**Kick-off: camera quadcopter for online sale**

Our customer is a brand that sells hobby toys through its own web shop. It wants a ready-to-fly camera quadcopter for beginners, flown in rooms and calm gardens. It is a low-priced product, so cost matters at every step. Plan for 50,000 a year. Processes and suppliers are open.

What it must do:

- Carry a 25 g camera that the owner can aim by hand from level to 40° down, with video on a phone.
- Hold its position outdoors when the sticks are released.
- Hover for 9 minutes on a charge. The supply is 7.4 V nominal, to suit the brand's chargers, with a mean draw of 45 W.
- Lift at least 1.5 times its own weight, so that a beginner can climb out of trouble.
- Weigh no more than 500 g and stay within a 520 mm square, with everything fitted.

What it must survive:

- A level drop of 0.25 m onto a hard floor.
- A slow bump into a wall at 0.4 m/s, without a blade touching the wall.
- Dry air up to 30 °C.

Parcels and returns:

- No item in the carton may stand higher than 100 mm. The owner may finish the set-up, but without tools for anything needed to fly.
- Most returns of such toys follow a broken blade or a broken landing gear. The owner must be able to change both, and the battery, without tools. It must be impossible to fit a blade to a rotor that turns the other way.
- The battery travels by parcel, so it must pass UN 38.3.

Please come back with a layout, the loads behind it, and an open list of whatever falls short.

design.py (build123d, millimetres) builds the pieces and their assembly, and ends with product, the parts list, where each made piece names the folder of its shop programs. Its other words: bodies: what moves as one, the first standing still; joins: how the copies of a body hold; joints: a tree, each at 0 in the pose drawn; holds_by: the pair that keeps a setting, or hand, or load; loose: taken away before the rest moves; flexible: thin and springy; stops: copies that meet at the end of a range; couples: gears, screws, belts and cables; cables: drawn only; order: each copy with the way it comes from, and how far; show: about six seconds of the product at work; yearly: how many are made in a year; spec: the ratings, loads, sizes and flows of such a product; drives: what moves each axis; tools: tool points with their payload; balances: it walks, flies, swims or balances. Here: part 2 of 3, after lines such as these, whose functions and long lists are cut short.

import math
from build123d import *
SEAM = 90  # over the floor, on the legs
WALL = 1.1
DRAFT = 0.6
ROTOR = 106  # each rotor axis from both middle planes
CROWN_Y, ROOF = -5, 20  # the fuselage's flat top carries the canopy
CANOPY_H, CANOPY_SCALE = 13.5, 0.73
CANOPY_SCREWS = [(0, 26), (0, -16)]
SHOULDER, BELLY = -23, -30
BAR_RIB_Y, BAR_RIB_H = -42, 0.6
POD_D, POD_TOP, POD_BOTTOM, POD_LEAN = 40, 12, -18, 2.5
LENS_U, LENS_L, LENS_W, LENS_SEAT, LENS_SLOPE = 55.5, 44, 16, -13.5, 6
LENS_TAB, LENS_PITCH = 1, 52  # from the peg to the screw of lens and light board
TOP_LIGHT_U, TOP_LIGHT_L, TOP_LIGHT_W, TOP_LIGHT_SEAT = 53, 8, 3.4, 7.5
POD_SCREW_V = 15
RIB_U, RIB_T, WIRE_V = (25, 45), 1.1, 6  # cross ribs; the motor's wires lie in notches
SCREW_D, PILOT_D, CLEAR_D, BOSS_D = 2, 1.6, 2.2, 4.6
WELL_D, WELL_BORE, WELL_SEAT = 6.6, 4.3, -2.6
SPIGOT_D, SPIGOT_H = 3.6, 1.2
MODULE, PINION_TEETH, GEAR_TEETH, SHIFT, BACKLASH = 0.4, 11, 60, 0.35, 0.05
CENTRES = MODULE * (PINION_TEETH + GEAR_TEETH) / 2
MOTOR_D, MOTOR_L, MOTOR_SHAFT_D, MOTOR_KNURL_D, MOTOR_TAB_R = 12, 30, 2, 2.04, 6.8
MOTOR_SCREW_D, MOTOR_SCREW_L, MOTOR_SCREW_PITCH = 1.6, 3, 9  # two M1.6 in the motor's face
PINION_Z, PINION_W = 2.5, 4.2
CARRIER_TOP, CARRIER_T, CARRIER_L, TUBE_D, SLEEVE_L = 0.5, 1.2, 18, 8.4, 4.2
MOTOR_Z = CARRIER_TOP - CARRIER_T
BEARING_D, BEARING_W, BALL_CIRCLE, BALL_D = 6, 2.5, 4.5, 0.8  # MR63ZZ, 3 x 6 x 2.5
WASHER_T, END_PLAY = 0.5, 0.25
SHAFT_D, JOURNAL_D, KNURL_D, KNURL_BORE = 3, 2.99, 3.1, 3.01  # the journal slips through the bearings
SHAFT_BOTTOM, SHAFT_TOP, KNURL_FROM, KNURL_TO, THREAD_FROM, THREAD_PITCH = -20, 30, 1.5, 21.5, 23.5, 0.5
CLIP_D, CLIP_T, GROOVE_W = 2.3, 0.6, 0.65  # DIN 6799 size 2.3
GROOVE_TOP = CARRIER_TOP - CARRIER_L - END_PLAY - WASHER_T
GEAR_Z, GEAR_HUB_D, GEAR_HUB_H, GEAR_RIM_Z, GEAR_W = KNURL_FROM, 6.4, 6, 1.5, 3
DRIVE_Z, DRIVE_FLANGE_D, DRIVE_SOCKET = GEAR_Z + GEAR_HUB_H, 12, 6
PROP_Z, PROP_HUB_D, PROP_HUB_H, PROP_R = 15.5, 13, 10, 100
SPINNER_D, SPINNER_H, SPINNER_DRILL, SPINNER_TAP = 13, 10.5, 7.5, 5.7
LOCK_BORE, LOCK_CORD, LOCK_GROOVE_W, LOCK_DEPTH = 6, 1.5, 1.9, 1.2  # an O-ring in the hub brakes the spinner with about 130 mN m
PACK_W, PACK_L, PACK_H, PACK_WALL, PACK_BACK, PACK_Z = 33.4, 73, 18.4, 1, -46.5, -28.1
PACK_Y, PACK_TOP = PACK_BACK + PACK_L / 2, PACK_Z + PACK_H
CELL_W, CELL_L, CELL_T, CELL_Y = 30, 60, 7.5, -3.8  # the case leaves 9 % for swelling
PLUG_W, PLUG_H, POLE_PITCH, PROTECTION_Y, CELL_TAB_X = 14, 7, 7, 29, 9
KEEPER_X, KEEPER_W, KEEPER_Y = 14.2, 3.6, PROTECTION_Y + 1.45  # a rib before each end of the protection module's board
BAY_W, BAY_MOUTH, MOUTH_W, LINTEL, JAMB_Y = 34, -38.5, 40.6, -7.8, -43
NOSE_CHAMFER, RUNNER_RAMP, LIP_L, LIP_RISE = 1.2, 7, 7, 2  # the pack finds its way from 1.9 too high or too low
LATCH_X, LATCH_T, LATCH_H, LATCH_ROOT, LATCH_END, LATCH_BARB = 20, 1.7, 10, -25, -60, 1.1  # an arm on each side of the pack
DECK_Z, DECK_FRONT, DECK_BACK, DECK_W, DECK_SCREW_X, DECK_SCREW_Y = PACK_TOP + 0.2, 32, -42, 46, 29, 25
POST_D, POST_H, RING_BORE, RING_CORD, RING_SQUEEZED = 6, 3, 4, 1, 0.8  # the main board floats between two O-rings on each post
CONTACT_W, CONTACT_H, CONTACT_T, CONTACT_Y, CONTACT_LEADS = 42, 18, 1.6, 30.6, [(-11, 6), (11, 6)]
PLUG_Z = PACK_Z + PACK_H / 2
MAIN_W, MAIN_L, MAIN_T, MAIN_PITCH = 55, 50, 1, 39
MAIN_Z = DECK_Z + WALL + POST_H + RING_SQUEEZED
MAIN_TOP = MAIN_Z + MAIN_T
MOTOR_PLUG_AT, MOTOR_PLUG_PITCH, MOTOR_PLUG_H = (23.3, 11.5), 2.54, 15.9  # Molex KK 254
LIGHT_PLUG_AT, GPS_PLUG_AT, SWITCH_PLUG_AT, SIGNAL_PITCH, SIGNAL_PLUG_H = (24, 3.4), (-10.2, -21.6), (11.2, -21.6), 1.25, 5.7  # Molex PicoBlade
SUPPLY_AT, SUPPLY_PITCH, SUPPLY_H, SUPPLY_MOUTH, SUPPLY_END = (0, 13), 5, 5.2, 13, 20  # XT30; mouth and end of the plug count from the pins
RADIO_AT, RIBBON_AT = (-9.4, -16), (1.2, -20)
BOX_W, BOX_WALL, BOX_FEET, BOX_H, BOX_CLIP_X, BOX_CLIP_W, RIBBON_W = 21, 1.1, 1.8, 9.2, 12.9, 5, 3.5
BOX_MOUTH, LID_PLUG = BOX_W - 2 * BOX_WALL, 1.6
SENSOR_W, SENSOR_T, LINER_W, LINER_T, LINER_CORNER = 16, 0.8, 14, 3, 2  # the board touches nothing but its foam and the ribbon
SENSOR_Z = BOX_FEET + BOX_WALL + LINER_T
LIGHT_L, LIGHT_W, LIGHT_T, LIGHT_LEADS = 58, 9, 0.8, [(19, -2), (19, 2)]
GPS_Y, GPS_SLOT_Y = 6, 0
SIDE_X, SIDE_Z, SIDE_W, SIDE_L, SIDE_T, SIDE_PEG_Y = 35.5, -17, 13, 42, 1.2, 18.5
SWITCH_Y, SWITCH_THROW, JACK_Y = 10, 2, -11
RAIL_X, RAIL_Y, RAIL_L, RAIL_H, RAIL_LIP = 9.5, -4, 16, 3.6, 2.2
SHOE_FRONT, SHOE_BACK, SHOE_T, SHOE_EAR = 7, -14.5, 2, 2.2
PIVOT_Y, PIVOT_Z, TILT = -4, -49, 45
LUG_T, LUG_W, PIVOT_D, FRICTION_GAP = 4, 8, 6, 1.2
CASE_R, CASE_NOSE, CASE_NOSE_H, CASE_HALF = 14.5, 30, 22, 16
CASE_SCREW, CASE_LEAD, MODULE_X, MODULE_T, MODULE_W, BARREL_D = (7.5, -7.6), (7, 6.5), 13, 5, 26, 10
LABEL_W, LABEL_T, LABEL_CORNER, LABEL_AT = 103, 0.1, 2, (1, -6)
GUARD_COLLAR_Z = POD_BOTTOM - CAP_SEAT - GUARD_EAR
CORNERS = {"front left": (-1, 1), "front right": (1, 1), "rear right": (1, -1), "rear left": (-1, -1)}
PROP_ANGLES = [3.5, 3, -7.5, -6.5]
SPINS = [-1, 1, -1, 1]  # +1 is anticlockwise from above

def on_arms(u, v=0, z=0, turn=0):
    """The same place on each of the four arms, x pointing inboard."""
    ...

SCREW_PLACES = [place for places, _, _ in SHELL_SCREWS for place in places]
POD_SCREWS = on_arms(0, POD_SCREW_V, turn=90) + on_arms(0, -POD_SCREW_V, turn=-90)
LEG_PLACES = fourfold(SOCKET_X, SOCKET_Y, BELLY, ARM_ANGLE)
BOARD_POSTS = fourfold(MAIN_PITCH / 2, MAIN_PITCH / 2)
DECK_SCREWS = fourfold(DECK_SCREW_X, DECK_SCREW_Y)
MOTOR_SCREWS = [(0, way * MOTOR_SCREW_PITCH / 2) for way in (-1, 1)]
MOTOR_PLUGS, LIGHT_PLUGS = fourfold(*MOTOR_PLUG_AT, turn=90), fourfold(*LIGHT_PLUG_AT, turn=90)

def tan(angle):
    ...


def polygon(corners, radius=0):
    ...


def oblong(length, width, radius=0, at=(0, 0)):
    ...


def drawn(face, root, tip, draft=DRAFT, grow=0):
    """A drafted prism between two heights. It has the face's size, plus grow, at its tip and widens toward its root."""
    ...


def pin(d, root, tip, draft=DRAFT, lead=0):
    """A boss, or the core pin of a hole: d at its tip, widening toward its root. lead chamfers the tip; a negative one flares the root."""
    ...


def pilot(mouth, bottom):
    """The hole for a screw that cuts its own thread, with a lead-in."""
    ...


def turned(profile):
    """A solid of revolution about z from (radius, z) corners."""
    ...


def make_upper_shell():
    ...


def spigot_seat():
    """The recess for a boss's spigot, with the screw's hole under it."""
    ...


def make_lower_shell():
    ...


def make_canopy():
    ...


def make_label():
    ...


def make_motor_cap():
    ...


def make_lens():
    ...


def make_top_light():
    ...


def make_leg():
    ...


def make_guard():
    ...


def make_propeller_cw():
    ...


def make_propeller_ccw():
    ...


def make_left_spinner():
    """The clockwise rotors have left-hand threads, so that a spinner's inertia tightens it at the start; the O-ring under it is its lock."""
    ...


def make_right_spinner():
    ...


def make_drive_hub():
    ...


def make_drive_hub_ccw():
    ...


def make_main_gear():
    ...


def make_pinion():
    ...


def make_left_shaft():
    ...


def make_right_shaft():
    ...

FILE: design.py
def make_carrier():
    """Holds both bearings and the motor at the gears' centre distance; z = 0 is its top."""
    with BuildPart() as carrier:
        with BuildSketch():
            with BuildLine():
                FilletPolyline((-3, -POD_SCREW_V - 2.8), (2.6, -POD_SCREW_V - 2.8), (6, -7.4), (CENTRES, -7.4), (CENTRES, 7.4), (6, 7.4), (2.6, POD_SCREW_V + 2.8),
                               (-3, POD_SCREW_V + 2.8), (-6.5, 0), radius=2, close=True)
            make_face()
            with Locations((CENTRES, 0)):
                Circle(MOTOR_D / 2 + 1.8)
        extrude(amount=-CARRIER_T)
        add(pin(TUBE_D, -CARRIER_T, -CARRIER_L, lead=0.3))
        with Locations((CENTRES, 0)):
            add(pin(MOTOR_D + 2.6, -CARRIER_T, -SLEEVE_L))
        add([drawn(oblong(1, 2 * POD_SCREW_V - 7), -CARRIER_T, -6), drawn(oblong(CENTRES, 1.2, 0, (CENTRES / 2, 0)), -CARRIER_T, -SLEEVE_L)])
        with Locations((CENTRES, 0)):  # a short sleeve centres the motor and leaves its can to the air; two screws hold it
            add([pin(MOTOR_D + 0.06, -SLEEVE_L, -CARRIER_T, 0, -0.3), pin(5.8, -2, 0, 0)], mode=Mode.SUBTRACT)
            with Locations(*MOTOR_SCREWS):
                Cylinder(MOTOR_SCREW_D / 2 + 0.1, 2 * CARRIER_T, mode=Mode.SUBTRACT)
        add([pin(BEARING_D - 0.04, 0, -BEARING_W, 0, -0.2), pin(BEARING_D - 0.04, -CARRIER_L, BEARING_W - CARRIER_L, 0, -0.2),
             pin(BEARING_D - 1.2, BEARING_W - CARRIER_L, -BEARING_W, 0.8)], mode=Mode.SUBTRACT)
        with Locations((0, -POD_SCREW_V), (0, POD_SCREW_V)):
            Cylinder(CLEAR_D / 2, 4 * CARRIER_T, mode=Mode.SUBTRACT)
    return carrier.part


# ---- Deck, sensor box and battery

def deck_underside(front):
    """The deck's underside from the side, from front back to the tip of the lip that leads the pack in."""
    return [(front, 0), (DECK_BACK + LIP_L, 0), (DECK_BACK, LIP_RISE)]


def make_deck():
    """Roofs the battery bay and carries the main board."""
    front, back, seat = DECK_FRONT, -DECK_SCREW_Y, WALL + POST_H
    top = seat + MAIN_T + 2 * RING_SQUEEZED
    with BuildPart() as deck:
        with BuildSketch():
            with Locations((0, (front + back) / 2)):
                RectangleRounded(DECK_W, front - back, 3)
            with GridLocations(0, 2 * DECK_SCREW_Y, 1, 2):
                SlotCenterToCenter(2 * DECK_SCREW_X, 7)
            RectangleRounded(30, 42, 4, mode=Mode.SUBTRACT)
            with Locations(*DECK_SCREWS):
                Circle(CLEAR_D / 2, mode=Mode.SUBTRACT)
        extrude(amount=WALL)
        with BuildSketch(Plane.YZ):
            line = deck_underside(back)
            add(polygon(line + [(y, z + WALL) for y, z in line[::-1]]))
        extrude(amount=BAY_W / 2 - 5, both=True)
        with Locations((-BAY_W / 2 - 0.5, 5), (BAY_W / 2 + 0.5, 5)):
            add(drawn(oblong(1.1, 40, 0.4), 0, -4))
        with Locations(*BOARD_POSTS):  # the screw seats on the spigot, which sets the rings' squeeze
            add([pin(POST_D, WALL, seat), pin(RING_BORE, seat, top, lead=0.3)])
            add(pilot(top, 0), mode=Mode.SUBTRACT)
    return deck.part


def clip_band():
    """The width of the sensor box's clips, drafted both ways from the box's underside."""
    with BuildPart() as band:
        for tip in (-MAIN_T - 2, BOX_H):
            add(drawn(oblong(2 * BOX_W, BOX_CLIP_W), BOX_FEET, tip, 1))
    return band.part


def make_sensor_box():
    inside, hook, x = BOX_MOUTH - 0.2, -MAIN_T, BOX_CLIP_X
    with BuildPart() as box:
        add(drawn(oblong(BOX_W, BOX_W, 1.5), BOX_FEET, BOX_H))
        with GridLocations(inside - 1, inside - 1, 2, 2):
            add(pin(2, BOX_FEET, 0))
        with BuildPart():  # clips through the main board; the barbs' sloping backs take up its thickness
            with BuildSketch(Plane.XZ):
                Polygon((BOX_W / 2 - 0.5, BOX_H), (BOX_W / 2 - 0.5, BOX_FEET), (BOX_W / 2 + 0.1, BOX_FEET), (BOX_W / 2 + 0.2, BOX_H - 1.2), (x - 0.65, BOX_H - 1.2),
                        (x - 0.55, hook - 1.9), (x + 0.55, hook - 1.9), (x + 1.2, hook - 0.5), (x + 1.2, hook - 0.1), (x + 0.6, hook), (x + 0.5, BOX_H), align=None)
                mirror(about=Plane.YZ)
            extrude(amount=BOX_CLIP_W, both=True)
            add(clip_band(), mode=Mode.INTERSECT)
        add([drawn(oblong(inside, inside, 0.5), BOX_H, BOX_FEET + BOX_WALL), drawn(oblong(BOX_MOUTH, BOX_MOUTH, 0.5), BOX_H, BOX_H - LID_PLUG - 0.2, 0)], mode=Mode.SUBTRACT)
        add(drawn(oblong(RIBBON_W + 1, 4, 0, (0, -BOX_W / 2)), BOX_H, SENSOR_Z + SENSOR_T, 0), mode=Mode.SUBTRACT)
    return box.part


def make_sensor_liner():
    """A pad of soft foam, adhesive on both faces."""
    with BuildPart() as liner:
        with BuildSketch():
            RectangleRounded(LINER_W, LINER_W, LINER_CORNER)
        extrude(amount=LINER_T)
    return liner.part


def make_sensor_lid():
    plug = BOX_MOUTH + 0.08
    with BuildPart() as lid:
        add([drawn(oblong(BOX_W, BOX_W, 1.5), 0, BOX_WALL, 0), drawn(oblong(plug, plug, 0.6), 0, -LID_PLUG, 0)])  # its rim is pressed into the box
        chamfer([edge for end in (0, -1) for edge in lid.faces().sort_by(Axis.Z)[end].edges()], 0.3)
        add([drawn(oblong(plug - 2.2, plug - 2.2, 0.5), -LID_PLUG, 0, 0), drawn(oblong(RIBBON_W + 2, 4, 0, (0, -plug / 2)), -LID_PLUG, 0, 0)], mode=Mode.SUBTRACT)
    return lid.part


def pack_outline():
    return oblong(PACK_W, PACK_L, 2.5)


def latch_arm():
    """The pack's right latch. Its square barb stands behind the shell's jamb until a pinch on both tabs frees it, and the same pinch pulls the pack."""
    wall, out, inner, barb, rim = PACK_W / 2 - 0.6, LATCH_X, LATCH_X - LATCH_T, JAMB_Y + 0.3, PACK_H - PACK_WALL
    teeth = [corner for y in range(LATCH_END + 9, LATCH_END, -3) for corner in ((out, y), (out + 0.6, y - 0.6), (out + 0.6, y - 1.4), (out, y - 2))]
    plan = [(wall, LATCH_ROOT + 6), (out, LATCH_ROOT + 1), (out, barb + 4.5), (out + LATCH_BARB, barb + 0.8), (out + LATCH_BARB, barb), (out, barb), *teeth,
            (out, LATCH_END), (inner, LATCH_END), (inner, LATCH_ROOT), (wall, LATCH_ROOT)]
    return drawn(polygon([(x, y - PACK_Y) for x, y in plan]), rim, rim - LATCH_H, grow=-LATCH_H * tan(DRAFT))


def make_battery_case():
    rim, grip = PACK_H - PACK_WALL, BAY_MOUTH - PACK_BACK - 1
    slim, grip_y = rim * tan(DRAFT), 0.5 + grip / 2 - PACK_L / 2

    def tub(wall):
        with BuildPart() as body:
            add(drawn(pack_outline(), rim, wall, grow=-slim - wall))
            split(bisect_by=Plane((0, PACK_L / 2 - slim - NOSE_CHAMFER - 1.4 * wall, 0), z_dir=(0, -1, 1)))
        return body.part

    with BuildPart() as case:
        add([tub(0), latch_arm(), latch_arm().mirror(Plane.YZ)])
        add(drawn(oblong(PACK_W - 2, grip - 1, 2, (0, grip_y)), 0, -2.4, 5))  # ribbed pad in the belly's cut-out
        add([tub(PACK_WALL), drawn(oblong(PACK_W - 4.2, grip - 3.2, 1, (0, grip_y)), PACK_WALL, -1.4, 2)], mode=Mode.SUBTRACT)
        with BuildPart():  # parts the cells from the protection module; their tabs lie in its slots
            add(drawn(oblong(PACK_W - 1.4, 1.1, 0, (0, PROTECTION_Y - 1.35)), PACK_WALL, rim - 0.7))
            with Locations((-CELL_TAB_X, PROTECTION_Y), (CELL_TAB_X, PROTECTION_Y)):
                add(drawn(oblong(3, 6), rim, PACK_WALL + CELL_T / 2 - 0.5), mode=Mode.SUBTRACT)
        with Locations((-KEEPER_X, KEEPER_Y), (KEEPER_X, KEEPER_Y)):  # they hold the module back when the pack is drawn off its blades
            add(drawn(oblong(KEEPER_W, RIB_T), PACK_WALL, (PACK_H + PLUG_H) / 2))
        ribs = [oblong(20, 1, 0.4, (4, grip_y + y)) for y in (-1.6, 1.6)] + [oblong(1.2, grip - 2.5, 0.4, (x, grip_y)) for x in (-13, -9)]
        add([drawn(rib, -2.4, -2.4 - BAR_RIB_H, 10) for rib in ribs])
        add(drawn(oblong(PLUG_W + 0.2, 4, 0, (0, PACK_L / 2)), rim, (PACK_H - PLUG_H) / 2), mode=Mode.SUBTRACT)
    return case.part


def make_battery_lid():
    with BuildPart() as lid:
        extrude(pack_outline(), amount=PACK_WALL)
        chamfer(lid.faces().sort_by(Axis.Z)[-1].edges(), 0.5)
        add(drawn(pack_outline(), 0, -0.6, 0, -PACK_WALL - 0.1))  # tongue that locates the weld
        add(drawn(pack_outline(), 0, -0.6, 0, -2 * PACK_WALL - 0.1), mode=Mode.SUBTRACT)
        add(drawn(oblong(PLUG_W, 0.9, 0, (0, PACK_L / 2 - 0.6)), 0, PACK_WALL - (PACK_H - PLUG_H) / 2))  # closes the socket's notch
    return lid.part


# ---- Camera. Its pieces have x forward, y up and z along the pivot.

def make_camera_mount():
    top = BELLY - 0.1 - PIVOT_Z
    with BuildPart() as mount:
        back, front, under = SHOE_BACK - PIVOT_Y, SHOE_FRONT - PIVOT_Y, top - SHOE_T
        # The shoe leads in at the front; its back is square, so that a pull cannot lift the catch
        shoe = polygon([(back, under), (front - 1, under), (front, under + 0.4), (front, top - 0.4), (front - 1, top), (back, top)])
        for way in (-1, 1):
            add(drawn(shoe, 0, way * (RAIL_X - 0.15), grow=-0.1))
            # Ears at the back meet the rails' ends if the shoe is offered the wrong way round
            add(drawn(oblong(SHOE_EAR - 0.4, SHOE_T - 0.4, 0, (back + SHOE_EAR / 2, top - SHOE_T / 2)), 0, way * (RAIL_X + 1.5)))
        with BuildSketch():
            Circle(6.5)
            Rectangle(LUG_W, top - 0.5, align=(Align.CENTER, Align.MIN))
            Polygon((-LUG_W, top - 0.8), (-LUG_W / 2, CASE_R + 0.4), (LUG_W / 2, CASE_R + 0.4), (LUG_W, top - 0.8), align=None)
            Circle(PIVOT_D / 2 + 0.1, mode=Mode.SUBTRACT)
        extrude(amount=LUG_T / 2, both=True)
    return mount.part


def case_body(side, wall):
    with BuildSketch() as profile:
        with BuildLine():
            top = (CASE_R * math.sin(math.radians(7)), CASE_R * math.cos(math.radians(7)))
            ThreePointArc(top, (-CASE_R, 0), (top[0], -top[1]))
            FilletPolyline((top[0], -top[1]), (CASE_NOSE, -CASE_NOSE_H / 2), (CASE_NOSE, CASE_NOSE_H / 2), top, radius=5.5)
        make_face()
    with BuildPart() as body:
        add(drawn(profile.face(), 0, side * (CASE_HALF - wall), 1, -wall - CASE_HALF * math.tan(math.radians(1))))
        fillet(body.faces().sort_by(Axis.Z)[-1 if side > 0 else 0].edges(), 4 - wall)
    return body.part


def camera_openings():
    """The lug's slot, whose ends stop the tilt, and the hole for the lens."""
    back = Vector(-math.sin(math.radians(TILT)), math.cos(math.radians(TILT)))
    edge, near, far = Vector(-back.Y, back.X) * (LUG_W / 2), CASE_R - 5, CASE_R + 6
    slot = polygon([(LUG_W / 2, near), (LUG_W / 2, far), edge + back * far, edge + back * near])
    return [drawn(slot, -LUG_T / 2 - 0.3, LUG_T / 2 + 0.3, 0), pin(BARREL_D + 0.2, CASE_NOSE - 3, CASE_NOSE + 3, 0).rotate(Axis.Y, 90)]


def make_camera_half(side):
    """The right half (side 1) has the pivot and the bosses, the left one the screws' seats."""
    face = LUG_T / 2 + 0.03 if side > 0 else -LUG_T / 2 - FRICTION_GAP
    outer = side * CASE_HALF
    with BuildPart() as half:
        add(case_body(side, 0))
        with BuildPart(mode=Mode.SUBTRACT):
            add(case_body(side, WALL))
            add(pin(10, outer, face), mode=Mode.SUBTRACT)
            with Locations(CASE_SCREW):
                add(pin(BOSS_D if side > 0 else WELL_D, outer, 0), mode=Mode.SUBTRACT)
            with Locations((MODULE_X + MODULE_T / 2, 0)):  # slot for the module's boards
                add(drawn(oblong(MODULE_T + 2.2, 2 * CASE_R), outer, side * 10), mode=Mode.SUBTRACT)
                add(drawn(oblong(MODULE_T + 0.1, 18.2), side * 9, side * (MODULE_W / 2 + 0.05)))
        add(pin(7.6, outer, face + side * 1.2), mode=Mode.SUBTRACT)
        if side > 0:
            add(pin(PIVOT_D, face, -LUG_T / 2 - FRICTION_GAP, 0, 0.3))
            add(pilot(-LUG_T / 2 - FRICTION_GAP, 4), mode=Mode.SUBTRACT)
            with Locations(CASE_SCREW):
                add(pin(SPIGOT_D, 0, -SPIGOT_H, 0, 0.2))
                add(pilot(-SPIGOT_H, 11), mode=Mode.SUBTRACT)
            with Locations((*CASE_LEAD, outer)):
                Cylinder(1.3, 4 * WALL, mode=Mode.SUBTRACT)
        else:
            Cylinder(CLEAR_D / 2, CASE_HALF, mode=Mode.SUBTRACT)
            with Locations(CASE_SCREW):
                add([pin(WELL_BORE, outer, WELL_SEAT), spigot_seat()], mode=Mode.SUBTRACT)
        add(camera_openings(), mode=Mode.SUBTRACT)
    return half.part


def make_camera_right():
    return make_camera_half(1)


def make_camera_left():
    return make_camera_half(-1)


# ---- Bare circuit boards

def board(length, width, thickness, holes=(), slots=()):
    with BuildPart() as blank:
        with BuildSketch():
            RectangleRounded(length, width, 1)
            for x, y, d in holes:
                with Locations((x, y)):
                    Circle(d / 2, mode=Mode.SUBTRACT)
            for x, y, along, across in slots:
                with Locations((x, y)):
                    SlotOverall(along, across, rotation=90, mode=Mode.SUBTRACT)
        extrude(amount=thickness)
    return blank.part


MAIN_HOLES = [(place.position.X, place.position.Y, RING_BORE + 0.5) for place in BOARD_POSTS]
MAIN_SLOTS = [(x * (BOX_CLIP_X - 0.35), 0, BOX_CLIP_W + 2.4, 2) for x in (-1, 1)]
LIGHT_HOLES = [(-LENS_PITCH / 2, 0, CLEAR_D), (LENS_PITCH / 2, 0, CLEAR_D), (TOP_LIGHT_U - LENS_U, 0, 3.2)]
BLADE_HOLES = [(x * POLE_PITCH / 2, 0, 2.4) for x in (-1, 1)]
SIDE_HOLES = [(0, y, CLEAR_D) for y in (-SIDE_PEG_Y, 0, SIDE_PEG_Y)]


def make_main_board():
    return board(MAIN_W, MAIN_L, MAIN_T, MAIN_HOLES, MAIN_SLOTS)


def make_sensor_board():
    return board(SENSOR_W, SENSOR_W, SENSOR_T)


def make_light_board():
    return board(LIGHT_L, LIGHT_W, LIGHT_T, LIGHT_HOLES)


def make_switch_board():
    return board(SIDE_W, SIDE_L, SIDE_T, SIDE_HOLES)


def make_contact_board():
    return board(CONTACT_W, CONTACT_H, CONTACT_T, BLADE_HOLES)


# ---- Bought parts

UP = (Align.CENTER, Align.CENTER, Align.MIN)


def make_screw(length, washer=0):
    """A screw for plastics; washer is the diameter of a flange under its head."""
    head = [(washer / 2, 0), (washer / 2, 0.4), (1.9, 0.4)] if washer else [(1.9, 0)]
    with BuildPart() as screw:
        add(turned([(0, -length), (0.2, -length), (SCREW_D / 2, 1.6 - length), (SCREW_D / 2, 0), *head, (1.9, 0.95), (1.3, 1.65), (0, 1.65)]))
        with Locations((0, 0, 0.8)), PolarLocations(0, 2, 0, 180):
            Box(2, 0.45, 1, align=UP, mode=Mode.SUBTRACT)
    return screw.part


def make_motor_screw():
    r, end = MOTOR_SCREW_D / 2, -MOTOR_SCREW_L
    with BuildPart() as screw:
        add(turned([(0, end), (r - 0.2, end), (r, end + 0.2), (r, 0), (2 * r, 0), (2 * r, 0.6), (1, 1.3), (0, 1.3)]))
        with Locations((0, 0, 0.6)), PolarLocations(0, 2, 0, 180):
            Box(1.6, 0.35, 1, align=UP, mode=Mode.SUBTRACT)
    return screw.part


def make_ring(bore, outside, width):
    with BuildPart() as ring:
        Cylinder(outside / 2, width, align=UP)
        Cylinder(bore / 2, width, align=UP, mode=Mode.SUBTRACT)
    return ring.part


def make_outer_ring():
    with BuildPart() as ring:
        add(make_ring(4.3, BEARING_D, BEARING_W))
        with Locations((0, 0, BEARING_W / 2)):  # raceway
            Torus(BALL_CIRCLE / 2, BALL_D / 2 + 0.02, mode=Mode.SUBTRACT)
    return ring.part


def make_inner_ring():
    with BuildPart() as ring:
        add(make_ring(SHAFT_D, 4.24, BEARING_W))
        with Locations((0, 0, BEARING_W / 2)):
            Torus(BALL_CIRCLE / 2, BALL_D / 2)
    return ring.part


def make_o_ring(bore, cord):
    with BuildPart() as ring:
        Torus((bore + cord) / 2, cord / 2)
    return ring.part


def make_clip():
    with BuildPart() as clip:
        with BuildSketch():
            Circle(3)
            Circle(CLIP_D / 2, mode=Mode.SUBTRACT)
            Polygon((0, -0.97), (0.7, -0.97), (3.2, -1.4), (3.2, 1.4), (0.7, 0.97), (0, 0.97), align=None, mode=Mode.SUBTRACT)
        extrude(amount=CLIP_T)
    return clip.part


def make_motor():
    r = MOTOR_D / 2
    with BuildPart() as motor:
        add(turned([(0, -MOTOR_L - 1), (2.5, -MOTOR_L - 1), (2.5, -MOTOR_L), (r, -MOTOR_L), (r, -0.4), (r - 0.4, 0), (2, 0), (2, 0.8),
                    (MOTOR_SHAFT_D / 2 + 0.02, 0.8), (MOTOR_SHAFT_D / 2 + 0.02, 2 - MOTOR_L), (0, 2 - MOTOR_L)]))
        with Locations((0, 0, 0.5 - MOTOR_L)), PolarLocations(MOTOR_TAB_R - 0.7, 2, -50, 200):  # solder tabs
            Box(2.4, 1.6, 0.4, align=UP)
        with Locations(*MOTOR_SCREWS):
            add(pin(MOTOR_SCREW_D, 0, -MOTOR_SCREW_L, 0), mode=Mode.SUBTRACT)
    return motor.part


def make_motor_shaft():
    r, knurl, tip = MOTOR_SHAFT_D / 2, MOTOR_KNURL_D / 2, PINION_Z + PINION_W - MOTOR_Z
    with BuildPart() as shaft:
        add(turned([(0, 2.05 - MOTOR_L), (r, 2.05 - MOTOR_L), (r, tip - PINION_W), (knurl, tip - PINION_W), (knurl, tip - 0.2), (r - 0.2, tip), (0, tip)]))
    return shaft.part


def make_cell():
    with BuildPart() as cell:
        Box(CELL_W, CELL_L, CELL_T, align=UP)
        fillet(cell.edges().filter_by(Axis.Y), 2)
    return cell.part


def make_protection():
    """Its board stands across the pack, the two-pole socket toward +y."""
    reach = PACK_L / 2 - PROTECTION_Y
    with BuildPart() as module:
        Box(CELL_W - 1, 1.2, PACK_H - 3.4)
        Box(PLUG_W, reach, PLUG_H, align=(Align.CENTER, Align.MIN, Align.CENTER))
        with Locations((0, reach)), GridLocations(POLE_PITCH, 0, 2, 1):
            Box(0.8, 12, 4, mode=Mode.SUBTRACT)
    return module.part


def make_battery_plug():
    gap = CONTACT_Y - CONTACT_T - PACK_BACK - PACK_L
    with BuildPart() as plug:
        Box(PLUG_W, PLUG_H, gap, align=UP)
        with GridLocations(POLE_PITCH, 0, 2, 1):
            Box(0.8, 3.8, gap + 5, align=UP)
    return plug.part


def keyed(length, width, corner):
    """A plug's section: two corners of one side are cut off, so it enters one way only."""
    x, y = length / 2, width / 2
    return polygon([(-x, -y), (x, -y), (x, y - corner), (x - corner, y), (corner - x, y), (-x, y - corner)])


def make_signal_socket(poles):
    length = (poles - 1) * SIGNAL_PITCH + 3
    with BuildPart() as socket:
        Box(length, 3.2, 4.2, align=UP)
        add(drawn(keyed(length - 1, 2.2, 0.6), 1.2, 4.2, 0), mode=Mode.SUBTRACT)
    return socket.part


def make_signal_plug(poles):
    length = (poles - 1) * SIGNAL_PITCH + 3
    with BuildPart() as plug:
        add([drawn(keyed(length - 1, 2.2, 0.6), 1.2, 4.2, 0, 0.02), drawn(oblong(length, 3.2), 4.2, SIGNAL_PLUG_H, 0)])
    return plug.part


def make_motor_socket():
    with BuildPart() as socket:
        Box(2 * MOTOR_PLUG_PITCH, 5.8, 3.2, align=UP)
        add(drawn(oblong(3.4, 0.9, 0, (0, -2.45)), 0, 11.7, 0))  # the locking wall, which also keys the plug
        with GridLocations(MOTOR_PLUG_PITCH, 0, 2, 1):
            Box(0.64, 0.64, 10.7, align=UP)
    return socket.part


def make_motor_plug():
    with BuildPart() as plug:
        with BuildSketch(Plane.XY.offset(3.2)):
            Rectangle(5.6, 5.8)
            add(oblong(3.5, 2, 0, (0, -2.95)), mode=Mode.SUBTRACT)
        extrude(amount=MOTOR_PLUG_H - 3.2)
        with GridLocations(MOTOR_PLUG_PITCH, 0, 2, 1):
            Box(0.6, 0.6, 11.2, align=UP, mode=Mode.SUBTRACT)
    return plug.part


def supply_section(grow):
    """The XT30's nose, lying along y."""
    return drawn(keyed(SUPPLY_H - 1.2, 9, 1.2), SUPPLY_MOUTH - 6, SUPPLY_MOUTH, 0, grow).moved(Plane((0, 0, SUPPLY_H / 2), x_dir=(0, 0, 1), z_dir=(0, 1, 0)).location)


def make_supply_socket():
    with BuildPart() as socket:
        add(drawn(oblong(10.2, SUPPLY_MOUTH - 4, 0, (0, SUPPLY_MOUTH / 2 + 2)), 0, SUPPLY_H, 0))
        add([drawn(oblong(1.8, 6, 0, (x * SUPPLY_PITCH / 2, 2)), 0, SUPPLY_H / 2 + 0.9, 0) for x in (-1, 1)])  # its two pins
        add(supply_section(0), mode=Mode.SUBTRACT)
    return socket.part


def make_supply_plug():
    with BuildPart() as plug:
        add([supply_section(0.02), drawn(oblong(10.2, SUPPLY_END - SUPPLY_MOUTH, 0, (0, (SUPPLY_MOUTH + SUPPLY_END) / 2)), 0, SUPPLY_H, 0)])
    return plug.part


def make_radio():
    with BuildPart() as radio:
        Box(11, 2, 2, align=UP)
        Box(11, 0.8, 12, align=UP)
        with Locations((-1.5, -0.8, 7)):
            Box(4, 0.9, 4)
        with Locations((3, -0.8, 7)):
            Box(2.5, 0.9, 3.2)
    return radio.part


def make_gps():
    with BuildPart() as module:
        Box(20, 20, 2.5, align=UP)
        with BuildSketch(Plane.XY.offset(2.5)):
            RectangleRounded(18, 18, 2)
        extrude(amount=4)
    return module.part


def make_switch():
    with BuildPart() as switch:
        Box(4, 8.6, 3.6, align=UP)
        with Locations((0, 0, 1.5)):
            Box(3, 3 + SWITCH_THROW, 1.3, align=UP, mode=Mode.SUBTRACT)
            Box(2.1, 3 + SWITCH_THROW, 3, align=UP, mode=Mode.SUBTRACT)
    return switch.part


def make_slider():
    with BuildPart() as slider:
        with Locations((0, 0, 1.55)):
            Box(2.9, 3, 1.2, align=UP)
            Box(2, 3, 6.5, align=UP)
    return slider.part


def make_camera_socket():
    with BuildPart() as socket:  # JST PH, three poles
        Box(4.5, 7.9, 6, align=UP)
        with Locations((0, 0, 1.5)):
            Box(3.5, 6.9, 6, align=UP, mode=Mode.SUBTRACT)
    return socket.part


def make_camera_plug():
    with BuildPart() as plug:
        with Locations((0, 0, 1.5)):
            Box(3.54, 6.94, 4.5, align=UP)
        with Locations((0, 0, 6)):
            Box(4.5, 7.8, 2, align=UP)
    return plug.part


def make_camera_module():
    with BuildPart() as module:
        with Locations((MODULE_X + 0.5, 0), (MODULE_X + MODULE_T - 0.5, 0)):
            Box(1, 18, MODULE_W)
        with Locations((MODULE_X + MODULE_T / 2, 0)):
            Box(MODULE_T, 12, 16)
        with Locations((MODULE_X + MODULE_T + 2.5, 0)):
            Box(5, 12, 12)
    return module.part


def make_camera_lens():
    r, length = BARREL_D / 2, CASE_NOSE + 1.5 - MODULE_X - MODULE_T - 5
    with BuildPart() as lens:
        add(turned([(0, 0), (r, 0), (r, length - 0.3), (r - 0.3, length), (r - 1.2, length), (2, length - 1.2), (0, length - 0.8)]))
    return lens.part


# ---- Assembly

AIRFRAME = Pos(0, 0, SEAM)
FLIP = Rot(180, 0, 0)
PODS = [AIRFRAME * place for place in on_arms(0)]
MOTORS = [pod * Pos(CENTRES, 0, 0) for pod in PODS]
ROTORS = [AIRFRAME * Location((x * ROTOR, y * ROTOR, 0), (0, 0, angle)) for (x, y), angle in zip(CORNERS.values(), PROP_ANGLES)]
BEARINGS = [pod * Pos(0, 0, z) for z in (CARRIER_TOP - BEARING_W, CARRIER_TOP - CARRIER_L) for pod in PODS]
LIGHTS = [AIRFRAME * place * FLIP for place in on_arms(LENS_U, z=LENS_SEAT + LENS_TAB + LIGHT_T)]
ON_MAIN = AIRFRAME * Pos(0, 0, MAIN_TOP)
PACK = AIRFRAME * Pos(0, PACK_Y, PACK_Z)

CONTACTS = AIRFRAME * Location((0, CONTACT_Y, PLUG_Z), (90, 0, 0))
SIDE = AIRFRAME * Location((SIDE_X, 0, SIDE_Z + SIDE_T), (0, 180, 0))
CAMERA = AIRFRAME * Plane((0, PIVOT_Y, PIVOT_Z), x_dir=(0, 1, 0), z_dir=(1, 0, 0)).location

if __name__ == "__main__":
    screw, long_screw = make_screw(6), make_screw(8)
    clockwise, anticlockwise = make_propeller_cw(), make_propeller_ccw()
    cap, lens, top_light, leg, guard, light_board = make_motor_cap(), make_lens(), make_top_light(), make_leg(), make_guard(), make_light_board()
    carrier, motor, motor_shaft, pinion, gear = make_carrier(), make_motor(), make_motor_shaft(), make_pinion(), make_main_gear()
    left_shaft, right_shaft, left_spinner, right_spinner = make_left_shaft(), make_right_shaft(), make_left_spinner(), make_right_spinner()
    hub_cw, hub_ccw, clip, cell = make_drive_hub(), make_drive_hub_ccw(), make_clip(), make_cell()
    motor_screw, board_screw = make_motor_screw(), make_screw(6, POST_D)
    motor_socket, motor_plug, light_socket, light_plug = make_motor_socket(), make_motor_plug(), make_signal_socket(2), make_signal_plug(2)
    outer_ring, inner_ring = make_outer_ring(), make_inner_ring()
    washer, isolator, lock = make_ring(SHAFT_D + 0.1, 4, WASHER_T), make_o_ring(RING_BORE, RING_CORD), make_o_ring(LOCK_BORE, LOCK_CORD)
    assembly = Compound(children=[
        AIRFRAME * make_upper_shell(),  # Upper shell-1
        AIRFRAME * Pos(0, 0, ROOF) * make_canopy(),  # Canopy-1
        AIRFRAME * Pos(*LABEL_AT, ROOF + CANOPY_H) * make_label(),  # Label-1
        *[pod * Pos(0, 0, POD_BOTTOM) * cap for pod in PODS],  # Motor cap
        *[AIRFRAME * place * lens for place in on_arms(LENS_U, z=LENS_SEAT)],  # Arm lens
        *[AIRFRAME * place * top_light for place in on_arms(TOP_LIGHT_U, z=TOP_LIGHT_SEAT)],  # Top light
        *[AIRFRAME * place * Rot(90, 0, 0) * leg for place in LEG_PLACES],  # Leg
        *[pod * Rot(0, 0, 180) * guard for pod in PODS],  # Guard
        ROTORS[0] * Pos(0, 0, PROP_Z) * clockwise,  # Orange propeller CW-1
        ROTORS[1] * Pos(0, 0, PROP_Z) * anticlockwise,  # Orange propeller CCW-1
        ROTORS[2] * Pos(0, 0, PROP_Z) * clockwise,  # Black propeller CW-1
        ROTORS[3] * Pos(0, 0, PROP_Z) * anticlockwise,  # Black propeller CCW-1
        *[rotor * Pos(0, 0, PROP_Z + PROP_HUB_H) * left_spinner for rotor in ROTORS[::2]],  # Left-hand spinner
        *[rotor * Pos(0, 0, PROP_Z + PROP_HUB_H) * right_spinner for rotor in ROTORS[1::2]],  # Right-hand spinner
        *[rotor * Pos(0, 0, PROP_Z + PROP_HUB_H - LOCK_DEPTH / 2) * lock for rotor in ROTORS],  # Spinner ring
        *[rotor * Pos(0, 0, DRIVE_Z) * hub_cw for rotor in ROTORS[::2]],  # Drive hub
        *[rotor * Pos(0, 0, DRIVE_Z) * hub_ccw for rotor in ROTORS[1::2]],  # Drive hub CCW
        *[pod * left_shaft for pod in PODS[::2]],  # Left-hand rotor shaft
        *[pod * right_shaft for pod in PODS[1::2]],  # Right-hand rotor shaft
        *[pod * Pos(0, 0, GEAR_Z) * gear for pod in PODS],  # Main gear
        *[pod * Pos(0, 0, GROOVE_TOP) * washer for pod in PODS],  # Thrust washer
        *[pod * Pos(0, 0, GROOVE_TOP - GROOVE_W) * clip for pod in PODS],  # Shaft clip
        *[place * outer_ring for place in BEARINGS],  # Bearing outer ring
        *[place * inner_ring for place in BEARINGS],  # Bearing inner ring
        *[pod * Pos(0, 0, CARRIER_TOP) * carrier for pod in PODS],  # Carrier
        *[place * Pos(0, 0, MOTOR_Z) * motor for place in MOTORS],  # Motor
        *[place * Pos(0, 0, MOTOR_Z) * motor_shaft for place in MOTORS],  # Motor shaft
        *[place * Pos(0, 0, PINION_Z) * pinion for place in MOTORS],  # Pinion
        *[place * light_board for place in LIGHTS],  # Light board
        AIRFRAME * Pos(0, 0, DECK_Z) * make_deck(),  # Deck-1
        *[AIRFRAME * place * Pos(0, 0, z) * isolator for z in (MAIN_Z - RING_SQUEEZED / 2, MAIN_TOP + RING_SQUEEZED / 2) for place in BOARD_POSTS],  # Board isolator
        AIRFRAME * Pos(0, 0, MAIN_Z) * make_main_board(),  # Main board-1
        ON_MAIN * Pos(*RADIO_AT) * make_radio(),  # Radio module-1
        *[ON_MAIN * place * motor_socket for place in MOTOR_PLUGS],  # Motor socket
        *[ON_MAIN * place * motor_plug for place in MOTOR_PLUGS],  # Motor plug
        *[ON_MAIN * place * light_socket for place in LIGHT_PLUGS],  # Light socket
        *[ON_MAIN * place * light_plug for place in LIGHT_PLUGS],  # Light plug
        ON_MAIN * Pos(*SUPPLY_AT) * make_supply_socket(),  # Supply socket-1
        ON_MAIN * Pos(*SUPPLY_AT) * make_supply_plug(),  # Supply plug-1
        ON_MAIN * Pos(*SWITCH_PLUG_AT) * make_signal_socket(4),  # Harness socket-1
        ON_MAIN * Pos(*SWITCH_PLUG_AT) * make_signal_plug(4),  # Harness plug-1
        ON_MAIN * Pos(*GPS_PLUG_AT) * make_signal_socket(6),  # Satellite socket-1
        ON_MAIN * Pos(*GPS_PLUG_AT) * make_signal_plug(6),  # Satellite plug-1
        ON_MAIN * make_sensor_box(),  # Sensor box-1
        ON_MAIN * Pos(0, 0, BOX_FEET + BOX_WALL) * make_sensor_liner(),  # Sensor liner-1
        ON_MAIN * Pos(0, 0, SENSOR_Z) * make_sensor_board(),  # Sensor board-1
        ON_MAIN * Pos(0, 0, BOX_H) * make_sensor_lid(),  # Sensor lid-1
        AIRFRAME * Pos(0, GPS_Y, ROOF) * make_gps(),  # Satellite module-1
        SIDE * make_switch_board(),  # Switch board-1
        SIDE * Pos(0, SWITCH_Y, SIDE_T) * make_switch(),  # Power switch-1
        SIDE * Pos(0, SWITCH_Y - SWITCH_THROW / 2, SIDE_T) * make_slider(),  # Switch slider-1
        SIDE * Pos(0, JACK_Y, SIDE_T) * make_camera_socket(),  # Camera socket-1
        SIDE * Pos(0, JACK_Y, SIDE_T) * make_camera_plug(),  # Camera plug-1
        CONTACTS * make_contact_board(),  # Contact board-1
        CONTACTS * Pos(0, 0, CONTACT_T) * make_battery_plug(),  # Battery plug-1
        PACK * make_battery_case(),  # Battery case-1
        PACK * Pos(0, 0, PACK_H - PACK_WALL) * make_battery_lid(),  # Battery lid-1
        *[PACK * Pos(0, CELL_Y, PACK_WALL + k * CELL_T) * cell for k in range(2)],  # Cell
        PACK * Pos(0, PROTECTION_Y, PACK_H / 2) * make_protection(),  # Protection module-1
        CAMERA * make_camera_mount(),  # Camera mount-1
        CAMERA * make_camera_right(),  # Camera case right-1
        CAMERA * make_camera_left(),  # Camera case left-1
        CAMERA * Pos(0, 0, -(LUG_T + FRICTION_GAP) / 2) * make_o_ring(PIVOT_D, 1.5),  # Friction ring-1
        CAMERA * make_camera_module(),  # Camera module-1
        CAMERA * Location((MODULE_X + MODULE_T + 5, 0, 0), (0, 90, 0)) * make_camera_lens(),  # Camera lens-1
        CAMERA * Pos(0, 0, -LUG_T / 2 - FRICTION_GAP - 1.2) * FLIP * screw,  # Camera screw-1
        CAMERA * Pos(*CASE_SCREW, WELL_SEAT) * FLIP * screw,  # Camera screw-2
        *[AIRFRAME * place * Pos(0, 0, WELL_SEAT) * FLIP * screw for place in SCREW_PLACES],  # Shell screw
        *[AIRFRAME * Pos(x, y, ROOF + WELL_SEAT) * FLIP * screw for x, y in CANOPY_SCREWS],  # Canopy screw
        *[AIRFRAME * place * Pos(0, 0, CARRIER_TOP) * screw for place in POD_SCREWS],  # Carrier screw
        *[AIRFRAME * place * Pos(0, 0, GUARD_COLLAR_Z) * FLIP * long_screw for place in POD_SCREWS],  # Cap screw
        *[AIRFRAME * place * long_screw for place in on_arms(LENS_U + LENS_PITCH / 2, z=LENS_SEAT + LENS_TAB + LIGHT_T)],  # Light screw
        *[AIRFRAME * place * Pos(0, 0, DECK_Z + WALL) * screw for place in DECK_SCREWS],  # Deck screw
        *[ON_MAIN * place * Pos(0, 0, RING_SQUEEZED) * board_screw for place in BOARD_POSTS],  # Board screw
        *[place * Pos(*hole, CARRIER_TOP) * motor_screw for place in MOTORS for hole in MOTOR_SCREWS],  # Motor screw
        AIRFRAME * Pos(SIDE_X, 0, SIDE_Z + SIDE_T) * screw,  # Switch screw-1
        AIRFRAME * make_lower_shell(),  # Lower shell-1
    ])


def spot(place):
    return [round(v, 3) for v in place.position]


def lead(d, colour, *points):
    """A cable through (point, direction) pairs; the point is a Location, and a third item names its body if that is not the frame."""
    return {"d": d, "finish": f"{colour} plastic", "through": [[(body or ["frame"])[0], spot(place), list(Vector(way).normalized())] for place, way, *body in points]}


def inside(x, y, z):
    return AIRFRAME * Pos(x, y, z)


RISE, FALL = (0, 0, 1), (0, 0, -1)


def arm_wires(k):
    """The motor pair and the light pair of one arm, from their plugs on the main board."""
    x, y = list(CORNERS.values())[k]
    at = lambda u, v, z: AIRFRAME * on_arms(u, v, z)[k]
    out = at(0, 0, 0).position - at(1, 0, 0).position
    tab_u, tab_v = CENTRES + MOTOR_TAB_R * math.cos(math.radians(50)), MOTOR_TAB_R * math.sin(math.radians(50))
    wires = []
    for side, colour in zip((1, -1), ("red", "blue") if SPINS[k] < 0 else ("white", "black")):
        pole = ON_MAIN * MOTOR_PLUGS[k] * Pos(-side * MOTOR_PLUG_PITCH / 2, 0, MOTOR_PLUG_H)
        wires.append(lead(1.2, colour, (pole, RISE), (Pos(x * 0.6 * side, y * 4.6, 4.5) * pole, (0, y, 0)), (inside(x * (27 + side), y * (25 - side), 7), (x, y, -1.2)),
                          (at(96, side - 5, 0), out), (at(60, 3 * side - 2, -3), out), (at(RIB_U[0] + 2, WIRE_V * side, -7), out), (at(tab_u, tab_v * side, -17), FALL),
                          (at(tab_u, tab_v * side, MOTOR_Z - MOTOR_L + 0.9), FALL)))
    for side, (u, v), colour in zip((1, -1), LIGHT_LEADS, ("red", "green")):
        pole = ON_MAIN * LIGHT_PLUGS[k] * Pos(-side * SIGNAL_PITCH / 2, 0, SIGNAL_PLUG_H)
        wires.append(lead(0.8, colour, (pole, RISE), (Pos(x * 4, y * 1.5, 3.6) * pole, (x, 0.5 * y, 0)), (inside(x * (33.5 + side / 2), y * 17, 3), (0.2 * x, y, -0.3)),
                          (at(97, v / 2 - 3, -3), out), (at(LENS_U + u + 6, -v * x * y, -5), out), (LIGHTS[k] * Pos(u, v, 0), FALL)))
    return wires


def camera_core(n, colour):
    """One of the camera lead's three cores, from the module through the case's side to its pole of the plug."""
    hole = CAMERA * Pos(*CASE_LEAD) * Pos(0.45 * n, 0.5 - 0.75 * abs(n))
    return lead(0.8, colour, (CAMERA * Pos(MODULE_X, CASE_LEAD[1], 5 - 1.25 * n), (0, -1, 0), "camera"), (hole * Pos(0, 0, 11.5), (1, 0, 0), "camera"),
                (hole * Pos(0, 0, CASE_HALF + 2), (1, 0, 0), "camera"), (inside(SIDE_X - 7 + 0.6 * n, JACK_Y + 4 + 0.6 * n, -46), (1, -1, 0)),
                (SIDE * Pos(0, JACK_Y + 2 * n, SIDE_T + 8), RISE))


def drive_steps(k):
    """One drive is built aside: motor with pinion, shaft with gear and hub, then both into the carrier."""
    n, low = k + 1, k + 5
    outboard = list(PODS[k].position - MOTORS[k].position)
    return [{"group": f"motor {n}", "steps": [{"put": [f"Motor-{n}", f"Motor shaft-{n}"]}, put([f"Pinion-{n}"], RISE, 8)]},
            {"group": f"shaft {n}", "steps": [{"put": [SHAFTS[k]]}, put([f"Main gear-{n}"], RISE, 32), put([HUBS[k]], RISE, 25)]},
            {"group": f"drive {n}", "steps": [{"put": [f"Carrier-{n}"]}, put([f"Bearing outer ring-{n}", f"Bearing inner ring-{n}"], RISE, 5),
                                              put([f"Bearing outer ring-{low}", f"Bearing inner ring-{low}"], FALL, 5), put([f"@motor {n}"], FALL, 28),
                                              put([f"Motor screw-{2 * n - 1}", f"Motor screw-{2 * n}"], RISE, 10),
                                              put([f"@shaft {n}"], RISE, 30), put([f"Thrust washer-{n}"], FALL, 5), put([f"Shaft clip-{n}"], outboard, 10)]},
            put([f"@drive {n}"], RISE, 40)]


def put(copies, way, travel):
    return {"put": copies, "from": list(Vector(way).normalized()), "travel": travel}


def each(name, count=4):
    return [f"{name}-{n}" for n in range(1, count + 1)]


def made(folder, material, finish="black plastic", **more):
    return {"folder": folder, "material": material, "finish": finish, **more}


def thread(male, hand, start, end):
    return [{"male": male, "d": SHAFT_D, "pitch": THREAD_PITCH, "left": hand == "left", "from": [0, 0, start], "to": [0, 0, end]}]


def bought(name, material, finish, grams, **more):
    return {"bought": name, "material": material, "finish": finish, "grams": grams, **more}


ORANGE = "#f4590f plastic"
PROPELLERS = ["Orange propeller CW-1", "Orange propeller CCW-1", "Black propeller CW-1", "Black propeller CCW-1"]
SPINNERS, SHAFTS = ([f"{hand}-hand {name}-{n}" for n in (1, 2) for hand in ("Left", "Right")] for name in ("spinner", "rotor shaft"))
HUBS = [f"Drive hub{hand}-{n}" for n in (1, 2) for hand in ("", " CCW")]
# Plugs on the main board: name, copies, grams of socket and plug
CONNECTORS = {"Motor": ("Molex KK 254 {}, 2 poles, 4 A", 4, 0.25, 0.45), "Light": ("Molex PicoBlade {}, 2 poles, 1 A", 4, 0.05, 0.04), "Supply": ("XT30 {}, 2 poles, 20 A", 1, 1.3, 0.9),
              "Harness": ("Molex PicoBlade {}, 4 poles, 1 A", 1, 0.09, 0.07), "Satellite": ("Molex PicoBlade {}, 6 poles, 1 A", 1, 0.12, 0.1)}
SOCKETS, PLUGS = ([copy for name, (_, count, *_) in CONNECTORS.items() for copy in each(f"{name} {half}", count)] for half in ("socket", "plug"))
MOTOR_NAME = "brushed DC motor 12 x 30, 7.4 V 19 W, 2 mm knurled shaft"
BEARING_NAME = "ball bearing MR63ZZ 3 x 6 x 2.5"
SWITCH_NAME = "slide switch SPDT 12 V 1 A with detent"
FULL_SPEED = 5700 * 6  # degrees a second at the rotor

product = {
    "name": "Toy camera quadcopter",
    "yearly": 50000,
    "pieces": {
        "Lower shell": made("lower_shell", "ABS"),
        "Upper shell": made("upper_shell", "ABS"),
        "Canopy": made("canopy", "ABS"),
        "Label": made("label", "PET", "#e6b04a plastic"),
        "Motor cap": made("motor_cap", "ABS"),
        "Arm lens": made("lens", "PC", "#d8d8d4 plastic"),
        "Top light": made("top_light", "PC", "#d8d8d4 plastic"),
        "Leg": made("leg", "PA6"),
        "Guard": made("guard", "PP"),
        "Orange propeller CW": made("propeller_cw", "ABS", ORANGE),
        "Orange propeller CCW": made("propeller_ccw", "ABS", ORANGE),
        "Black propeller CW": made("propeller_cw", "ABS"),
        "Black propeller CCW": made("propeller_ccw", "ABS"),
        **{f"{hand.title()}-hand spinner": made(f"{hand}_spinner", "aluminium 6061-T6", "aluminium", threads=thread(False, hand, 0, SPINNER_TAP)) for hand in ("left", "right")},
        "Drive hub": made("drive_hub", "PA6"),
        "Drive hub CCW": made("drive_hub_ccw", "PA6"),
        **{f"{hand.title()}-hand rotor shaft": made(f"{hand}_shaft", "bolt steel 23MnB4", "blackened steel", threads=thread(True, hand, THREAD_FROM, SHAFT_TOP))
           for hand in ("left", "right")},
        "Main gear": made("main_gear", "acetal (POM)", "white plastic"),
        "Pinion": made("pinion", "brass C360", "brass"),
        "Carrier": made("carrier", "PA6-GF30"),
        "Deck": made("deck", "ABS"),
        "Sensor box": made("sensor_box", "ABS"),
        "Sensor liner": made("sensor_liner", "foam", "grey rubber"),
        "Sensor lid": made("sensor_lid", "ABS"),
        "Battery case": made("battery_case", "ABS V0"),
        "Battery lid": made("battery_lid", "ABS V0"),
        "Camera mount": made("camera_mount", "ABS"),
        "Camera case right": made("camera_right", "ABS"),
        "Camera case left": made("camera_left", "ABS"),
        **{f"{name} board": made(f"{name.lower()}_board", "FR4", "green plastic") for name in ("Main", "Sensor", "Light", "Switch", "Contact")},
        "Motor": bought(MOTOR_NAME, "steel", "steel", 13.2,
                        threads=[{"male": False, "d": MOTOR_SCREW_D, "pitch": 0.35, "from": [*hole, 0], "to": [*hole, -MOTOR_SCREW_L]} for hole in MOTOR_SCREWS]),
        "Motor shaft": bought(MOTOR_NAME, "steel", "steel", 0.8),
        "Bearing outer ring": bought(BEARING_NAME, "steel", "steel", 0.18),
        "Bearing inner ring": bought(BEARING_NAME, "steel", "steel", 0.1),
        "Thrust washer": bought("shim washer 3 x 4 x 0.5", "steel", "steel", 0.02),
        "Shaft clip": {"bought": "DIN6799 2.3", "flexible": True},
        "Board isolator": {"bought": "ORING 4x1"},
        "Spinner ring": {"bought": "ORING 6x1.5"},
        "Friction ring": {"bought": "ORING 6x1.5"},
        "Cell": bought("lithium polymer pouch cell 753060, 3.7 V 1200 mAh 20C", "aluminium", "aluminium", 25),
        "Protection module": bought("2S lithium protection module 20 A with balancer, thermistor and blade socket", "FR4", "black plastic", 2.5),
        "Battery plug": bought("two-pole blade plug 20 A", "PA6", "black plastic", 0.6),
        "Radio module": bought("2.4 GHz radio module 3.3 V 20 mA", "FR4", "green plastic", 0.5),
        "Satellite module": bought("GPS receiver and compass module with 18 mm patch aerial, 3.3 V 35 mA", "ceramic", "#c9b79c plastic", 6),
        "Power switch": bought(SWITCH_NAME, "steel", "steel", 0.3),
        "Switch slider": bought(SWITCH_NAME, "acetal", "white plastic", 0.05),
        "Camera socket": bought("JST PH socket, 3 poles", "PA6", "white plastic", 0.15),
        "Camera plug": bought("JST PH plug, 3 poles", "PA6", "white plastic", 0.15),
        **{f"{name} {half}": bought(title.format(half), "PA6", "yellow plastic" if name == "Supply" else "white plastic", weight)
           for name, (title, _, *grams) in CONNECTORS.items() for half, weight in zip(("socket", "plug"), grams)},
        "Camera module": bought("720p Wi-Fi camera module with printed aerial, 7.4 V 1.5 W", "FR4", "green plastic", 4),
        "Camera lens": bought("board camera lens 2.8 mm", "glass", "#20242e plastic", 1),
        **{f"{name} screw": {"bought": "TAPPING 2x6"} for name in ("Shell", "Canopy", "Carrier", "Deck", "Switch", "Camera")},
        "Board screw": bought("washer-head screw for plastics 2 x 6, head 6", "steel", "steel", 0.3,
                              threads=[{"male": True, "d": SCREW_D, "pitch": -0.9, "from": [0, 0, 0], "to": [0, 0, -6]}]),
        "Motor screw": {"bought": "ISO7045 M1.6x3"},
        **{f"{name} screw": {"bought": "TAPPING 2x8"} for name in ("Cap", "Light")},
    },
    "bodies": {
        "frame": ["Lower shell-1"],
        **{f"{corner} rotor": [PROPELLERS[k], SPINNERS[k], SHAFTS[k], HUBS[k], *[f"{name}-{k + 1}" for name in ("Spinner ring", "Main gear", "Thrust washer", "Shaft clip")],
                               *[f"Bearing inner ring-{n}" for n in (k + 1, k + 5)]] for k, corner in enumerate(CORNERS)},
        **{f"{corner} motor": [f"Motor shaft-{k + 1}", f"Pinion-{k + 1}"] for k, corner in enumerate(CORNERS)},
        "camera": ["Camera case right-1", "Camera case left-1", "Friction ring-1", "Camera module-1", "Camera lens-1", *each("Camera screw", 2)],
        "slider": ["Switch slider-1"],
        "label": ["Label-1"],
    },
    "joins": [
        *[[copy, seat, "press"] for copies, seats in ((each("Pinion"), each("Motor shaft")), (each("Main gear"), SHAFTS), (HUBS, SHAFTS),
                                                      (each("Bearing outer ring", 8), 2 * each("Carrier")), (PLUGS, SOCKETS))
          for copy, seat in zip(copies, seats)],
        *[[copy, "Main board-1", "solder"] for copy in SOCKETS],
        *[[copy, "Upper shell-1", "glue"] for copy in each("Top light")],
        *[[copy, "Lower shell-1", "snap"] for copy in (*each("Leg"), "Camera mount-1", "Battery case-1")],
        # Foam tape holds the satellite module and the cells, a friction lock each plug, and a fine thread with a drop of glue its lens.
        # The battery's lid is welded by ultrasound, and the ridge that melts there is left off
        ["Sensor box-1", "Main board-1", "snap"], ["Sensor lid-1", "Sensor box-1", "press"],
        *[[f"Sensor {part}-1", "Sensor liner-1", "glue"] for part in ("box", "board")],
        ["Radio module-1", "Main board-1", "solder"], ["Satellite module-1", "Upper shell-1", "glue"],
        ["Power switch-1", "Switch board-1", "solder"], ["Camera socket-1", "Switch board-1", "solder"], ["Camera plug-1", "Camera socket-1", "press"],
        ["Battery plug-1", "Contact board-1", "solder"], ["Battery lid-1", "Battery case-1", "weld"],
        ["Cell-1", "Battery case-1", "glue"], ["Cell-2", "Cell-1", "glue"], ["Camera lens-1", "Camera module-1", "glue"],
    ],
    "joints": [
        *[{"name": f"{corner} {part}", "type": "hinge", "on": "frame", "moves": f"{corner} {part}", "at": spot(places[k]), "axis": [0, 0, SPINS[k]]}
          for part, places in (("rotor", PODS), ("motor", MOTORS)) for k, corner in enumerate(CORNERS)],
        {"name": "camera tilt", "type": "hinge", "on": "frame", "moves": "camera", "at": spot(CAMERA), "axis": [-1, 0, 0], "range": [0, TILT],
         "holds_by": ["Friction ring-1", "Camera mount-1"]},
        {"name": "power", "type": "slide", "on": "frame", "moves": "slider", "at": spot(SIDE * Pos(0, SWITCH_Y, 3)), "axis": [0, 1, 0], "range": [0, SWITCH_THROW],
         "holds_by": ["Switch slider-1", "Power switch-1"]},
        {"name": "label", "type": "slide", "on": "frame", "moves": "label", "at": spot(inside(0, CROWN_Y, ROOF + CANOPY_H)), "axis": [0, 0, 1], "range": [0, 60], "loose": True},
    ],
    "stops": [{"joint": "camera tilt", "at": at, "between": ["Camera case right-1", "Camera mount-1"]} for at in (0, TILT)]
    + [{"joint": "power", "at": at, "between": ["Switch slider-1", "Power switch-1"]} for at in (0, SWITCH_THROW)],
    "couples": [{"follows": f"{corner} motor", "drive": f"{corner} rotor", "ratio": -GEAR_TEETH / PINION_TEETH, "between": [f"Pinion-{k + 1}", f"Main gear-{k + 1}"]}
                for k, corner in enumerate(CORNERS)],
    # Each motor gives 3.6 mN m for good and 5.5 in bursts; through 5.45 to 1 at 90 % that is 18 and 27 at the rotor.
    # Hovering at 440 g, guards included, takes 15 at 4300 rpm; full speed takes 26 and lifts 1.8 times the weight.
    # A hovering motor then draws about 2.1 A and loses some 4 W; the air through its pod holds the can to a rise of about 90 K, and only the filled nylon carrier touches it.
    "drives": [{"joint": f"{corner} rotor", "by": [f"Motor-{k + 1}", f"Motor shaft-{k + 1}"], "rated": 0.018, "peak": 0.027, "speed": FULL_SPEED, "brake": False}
               for k, corner in enumerate(CORNERS)],
    "tools": [{"on": "Camera mount-1", "at": spot(CAMERA), "payload_kg": 0.025}],
    "balances": True,
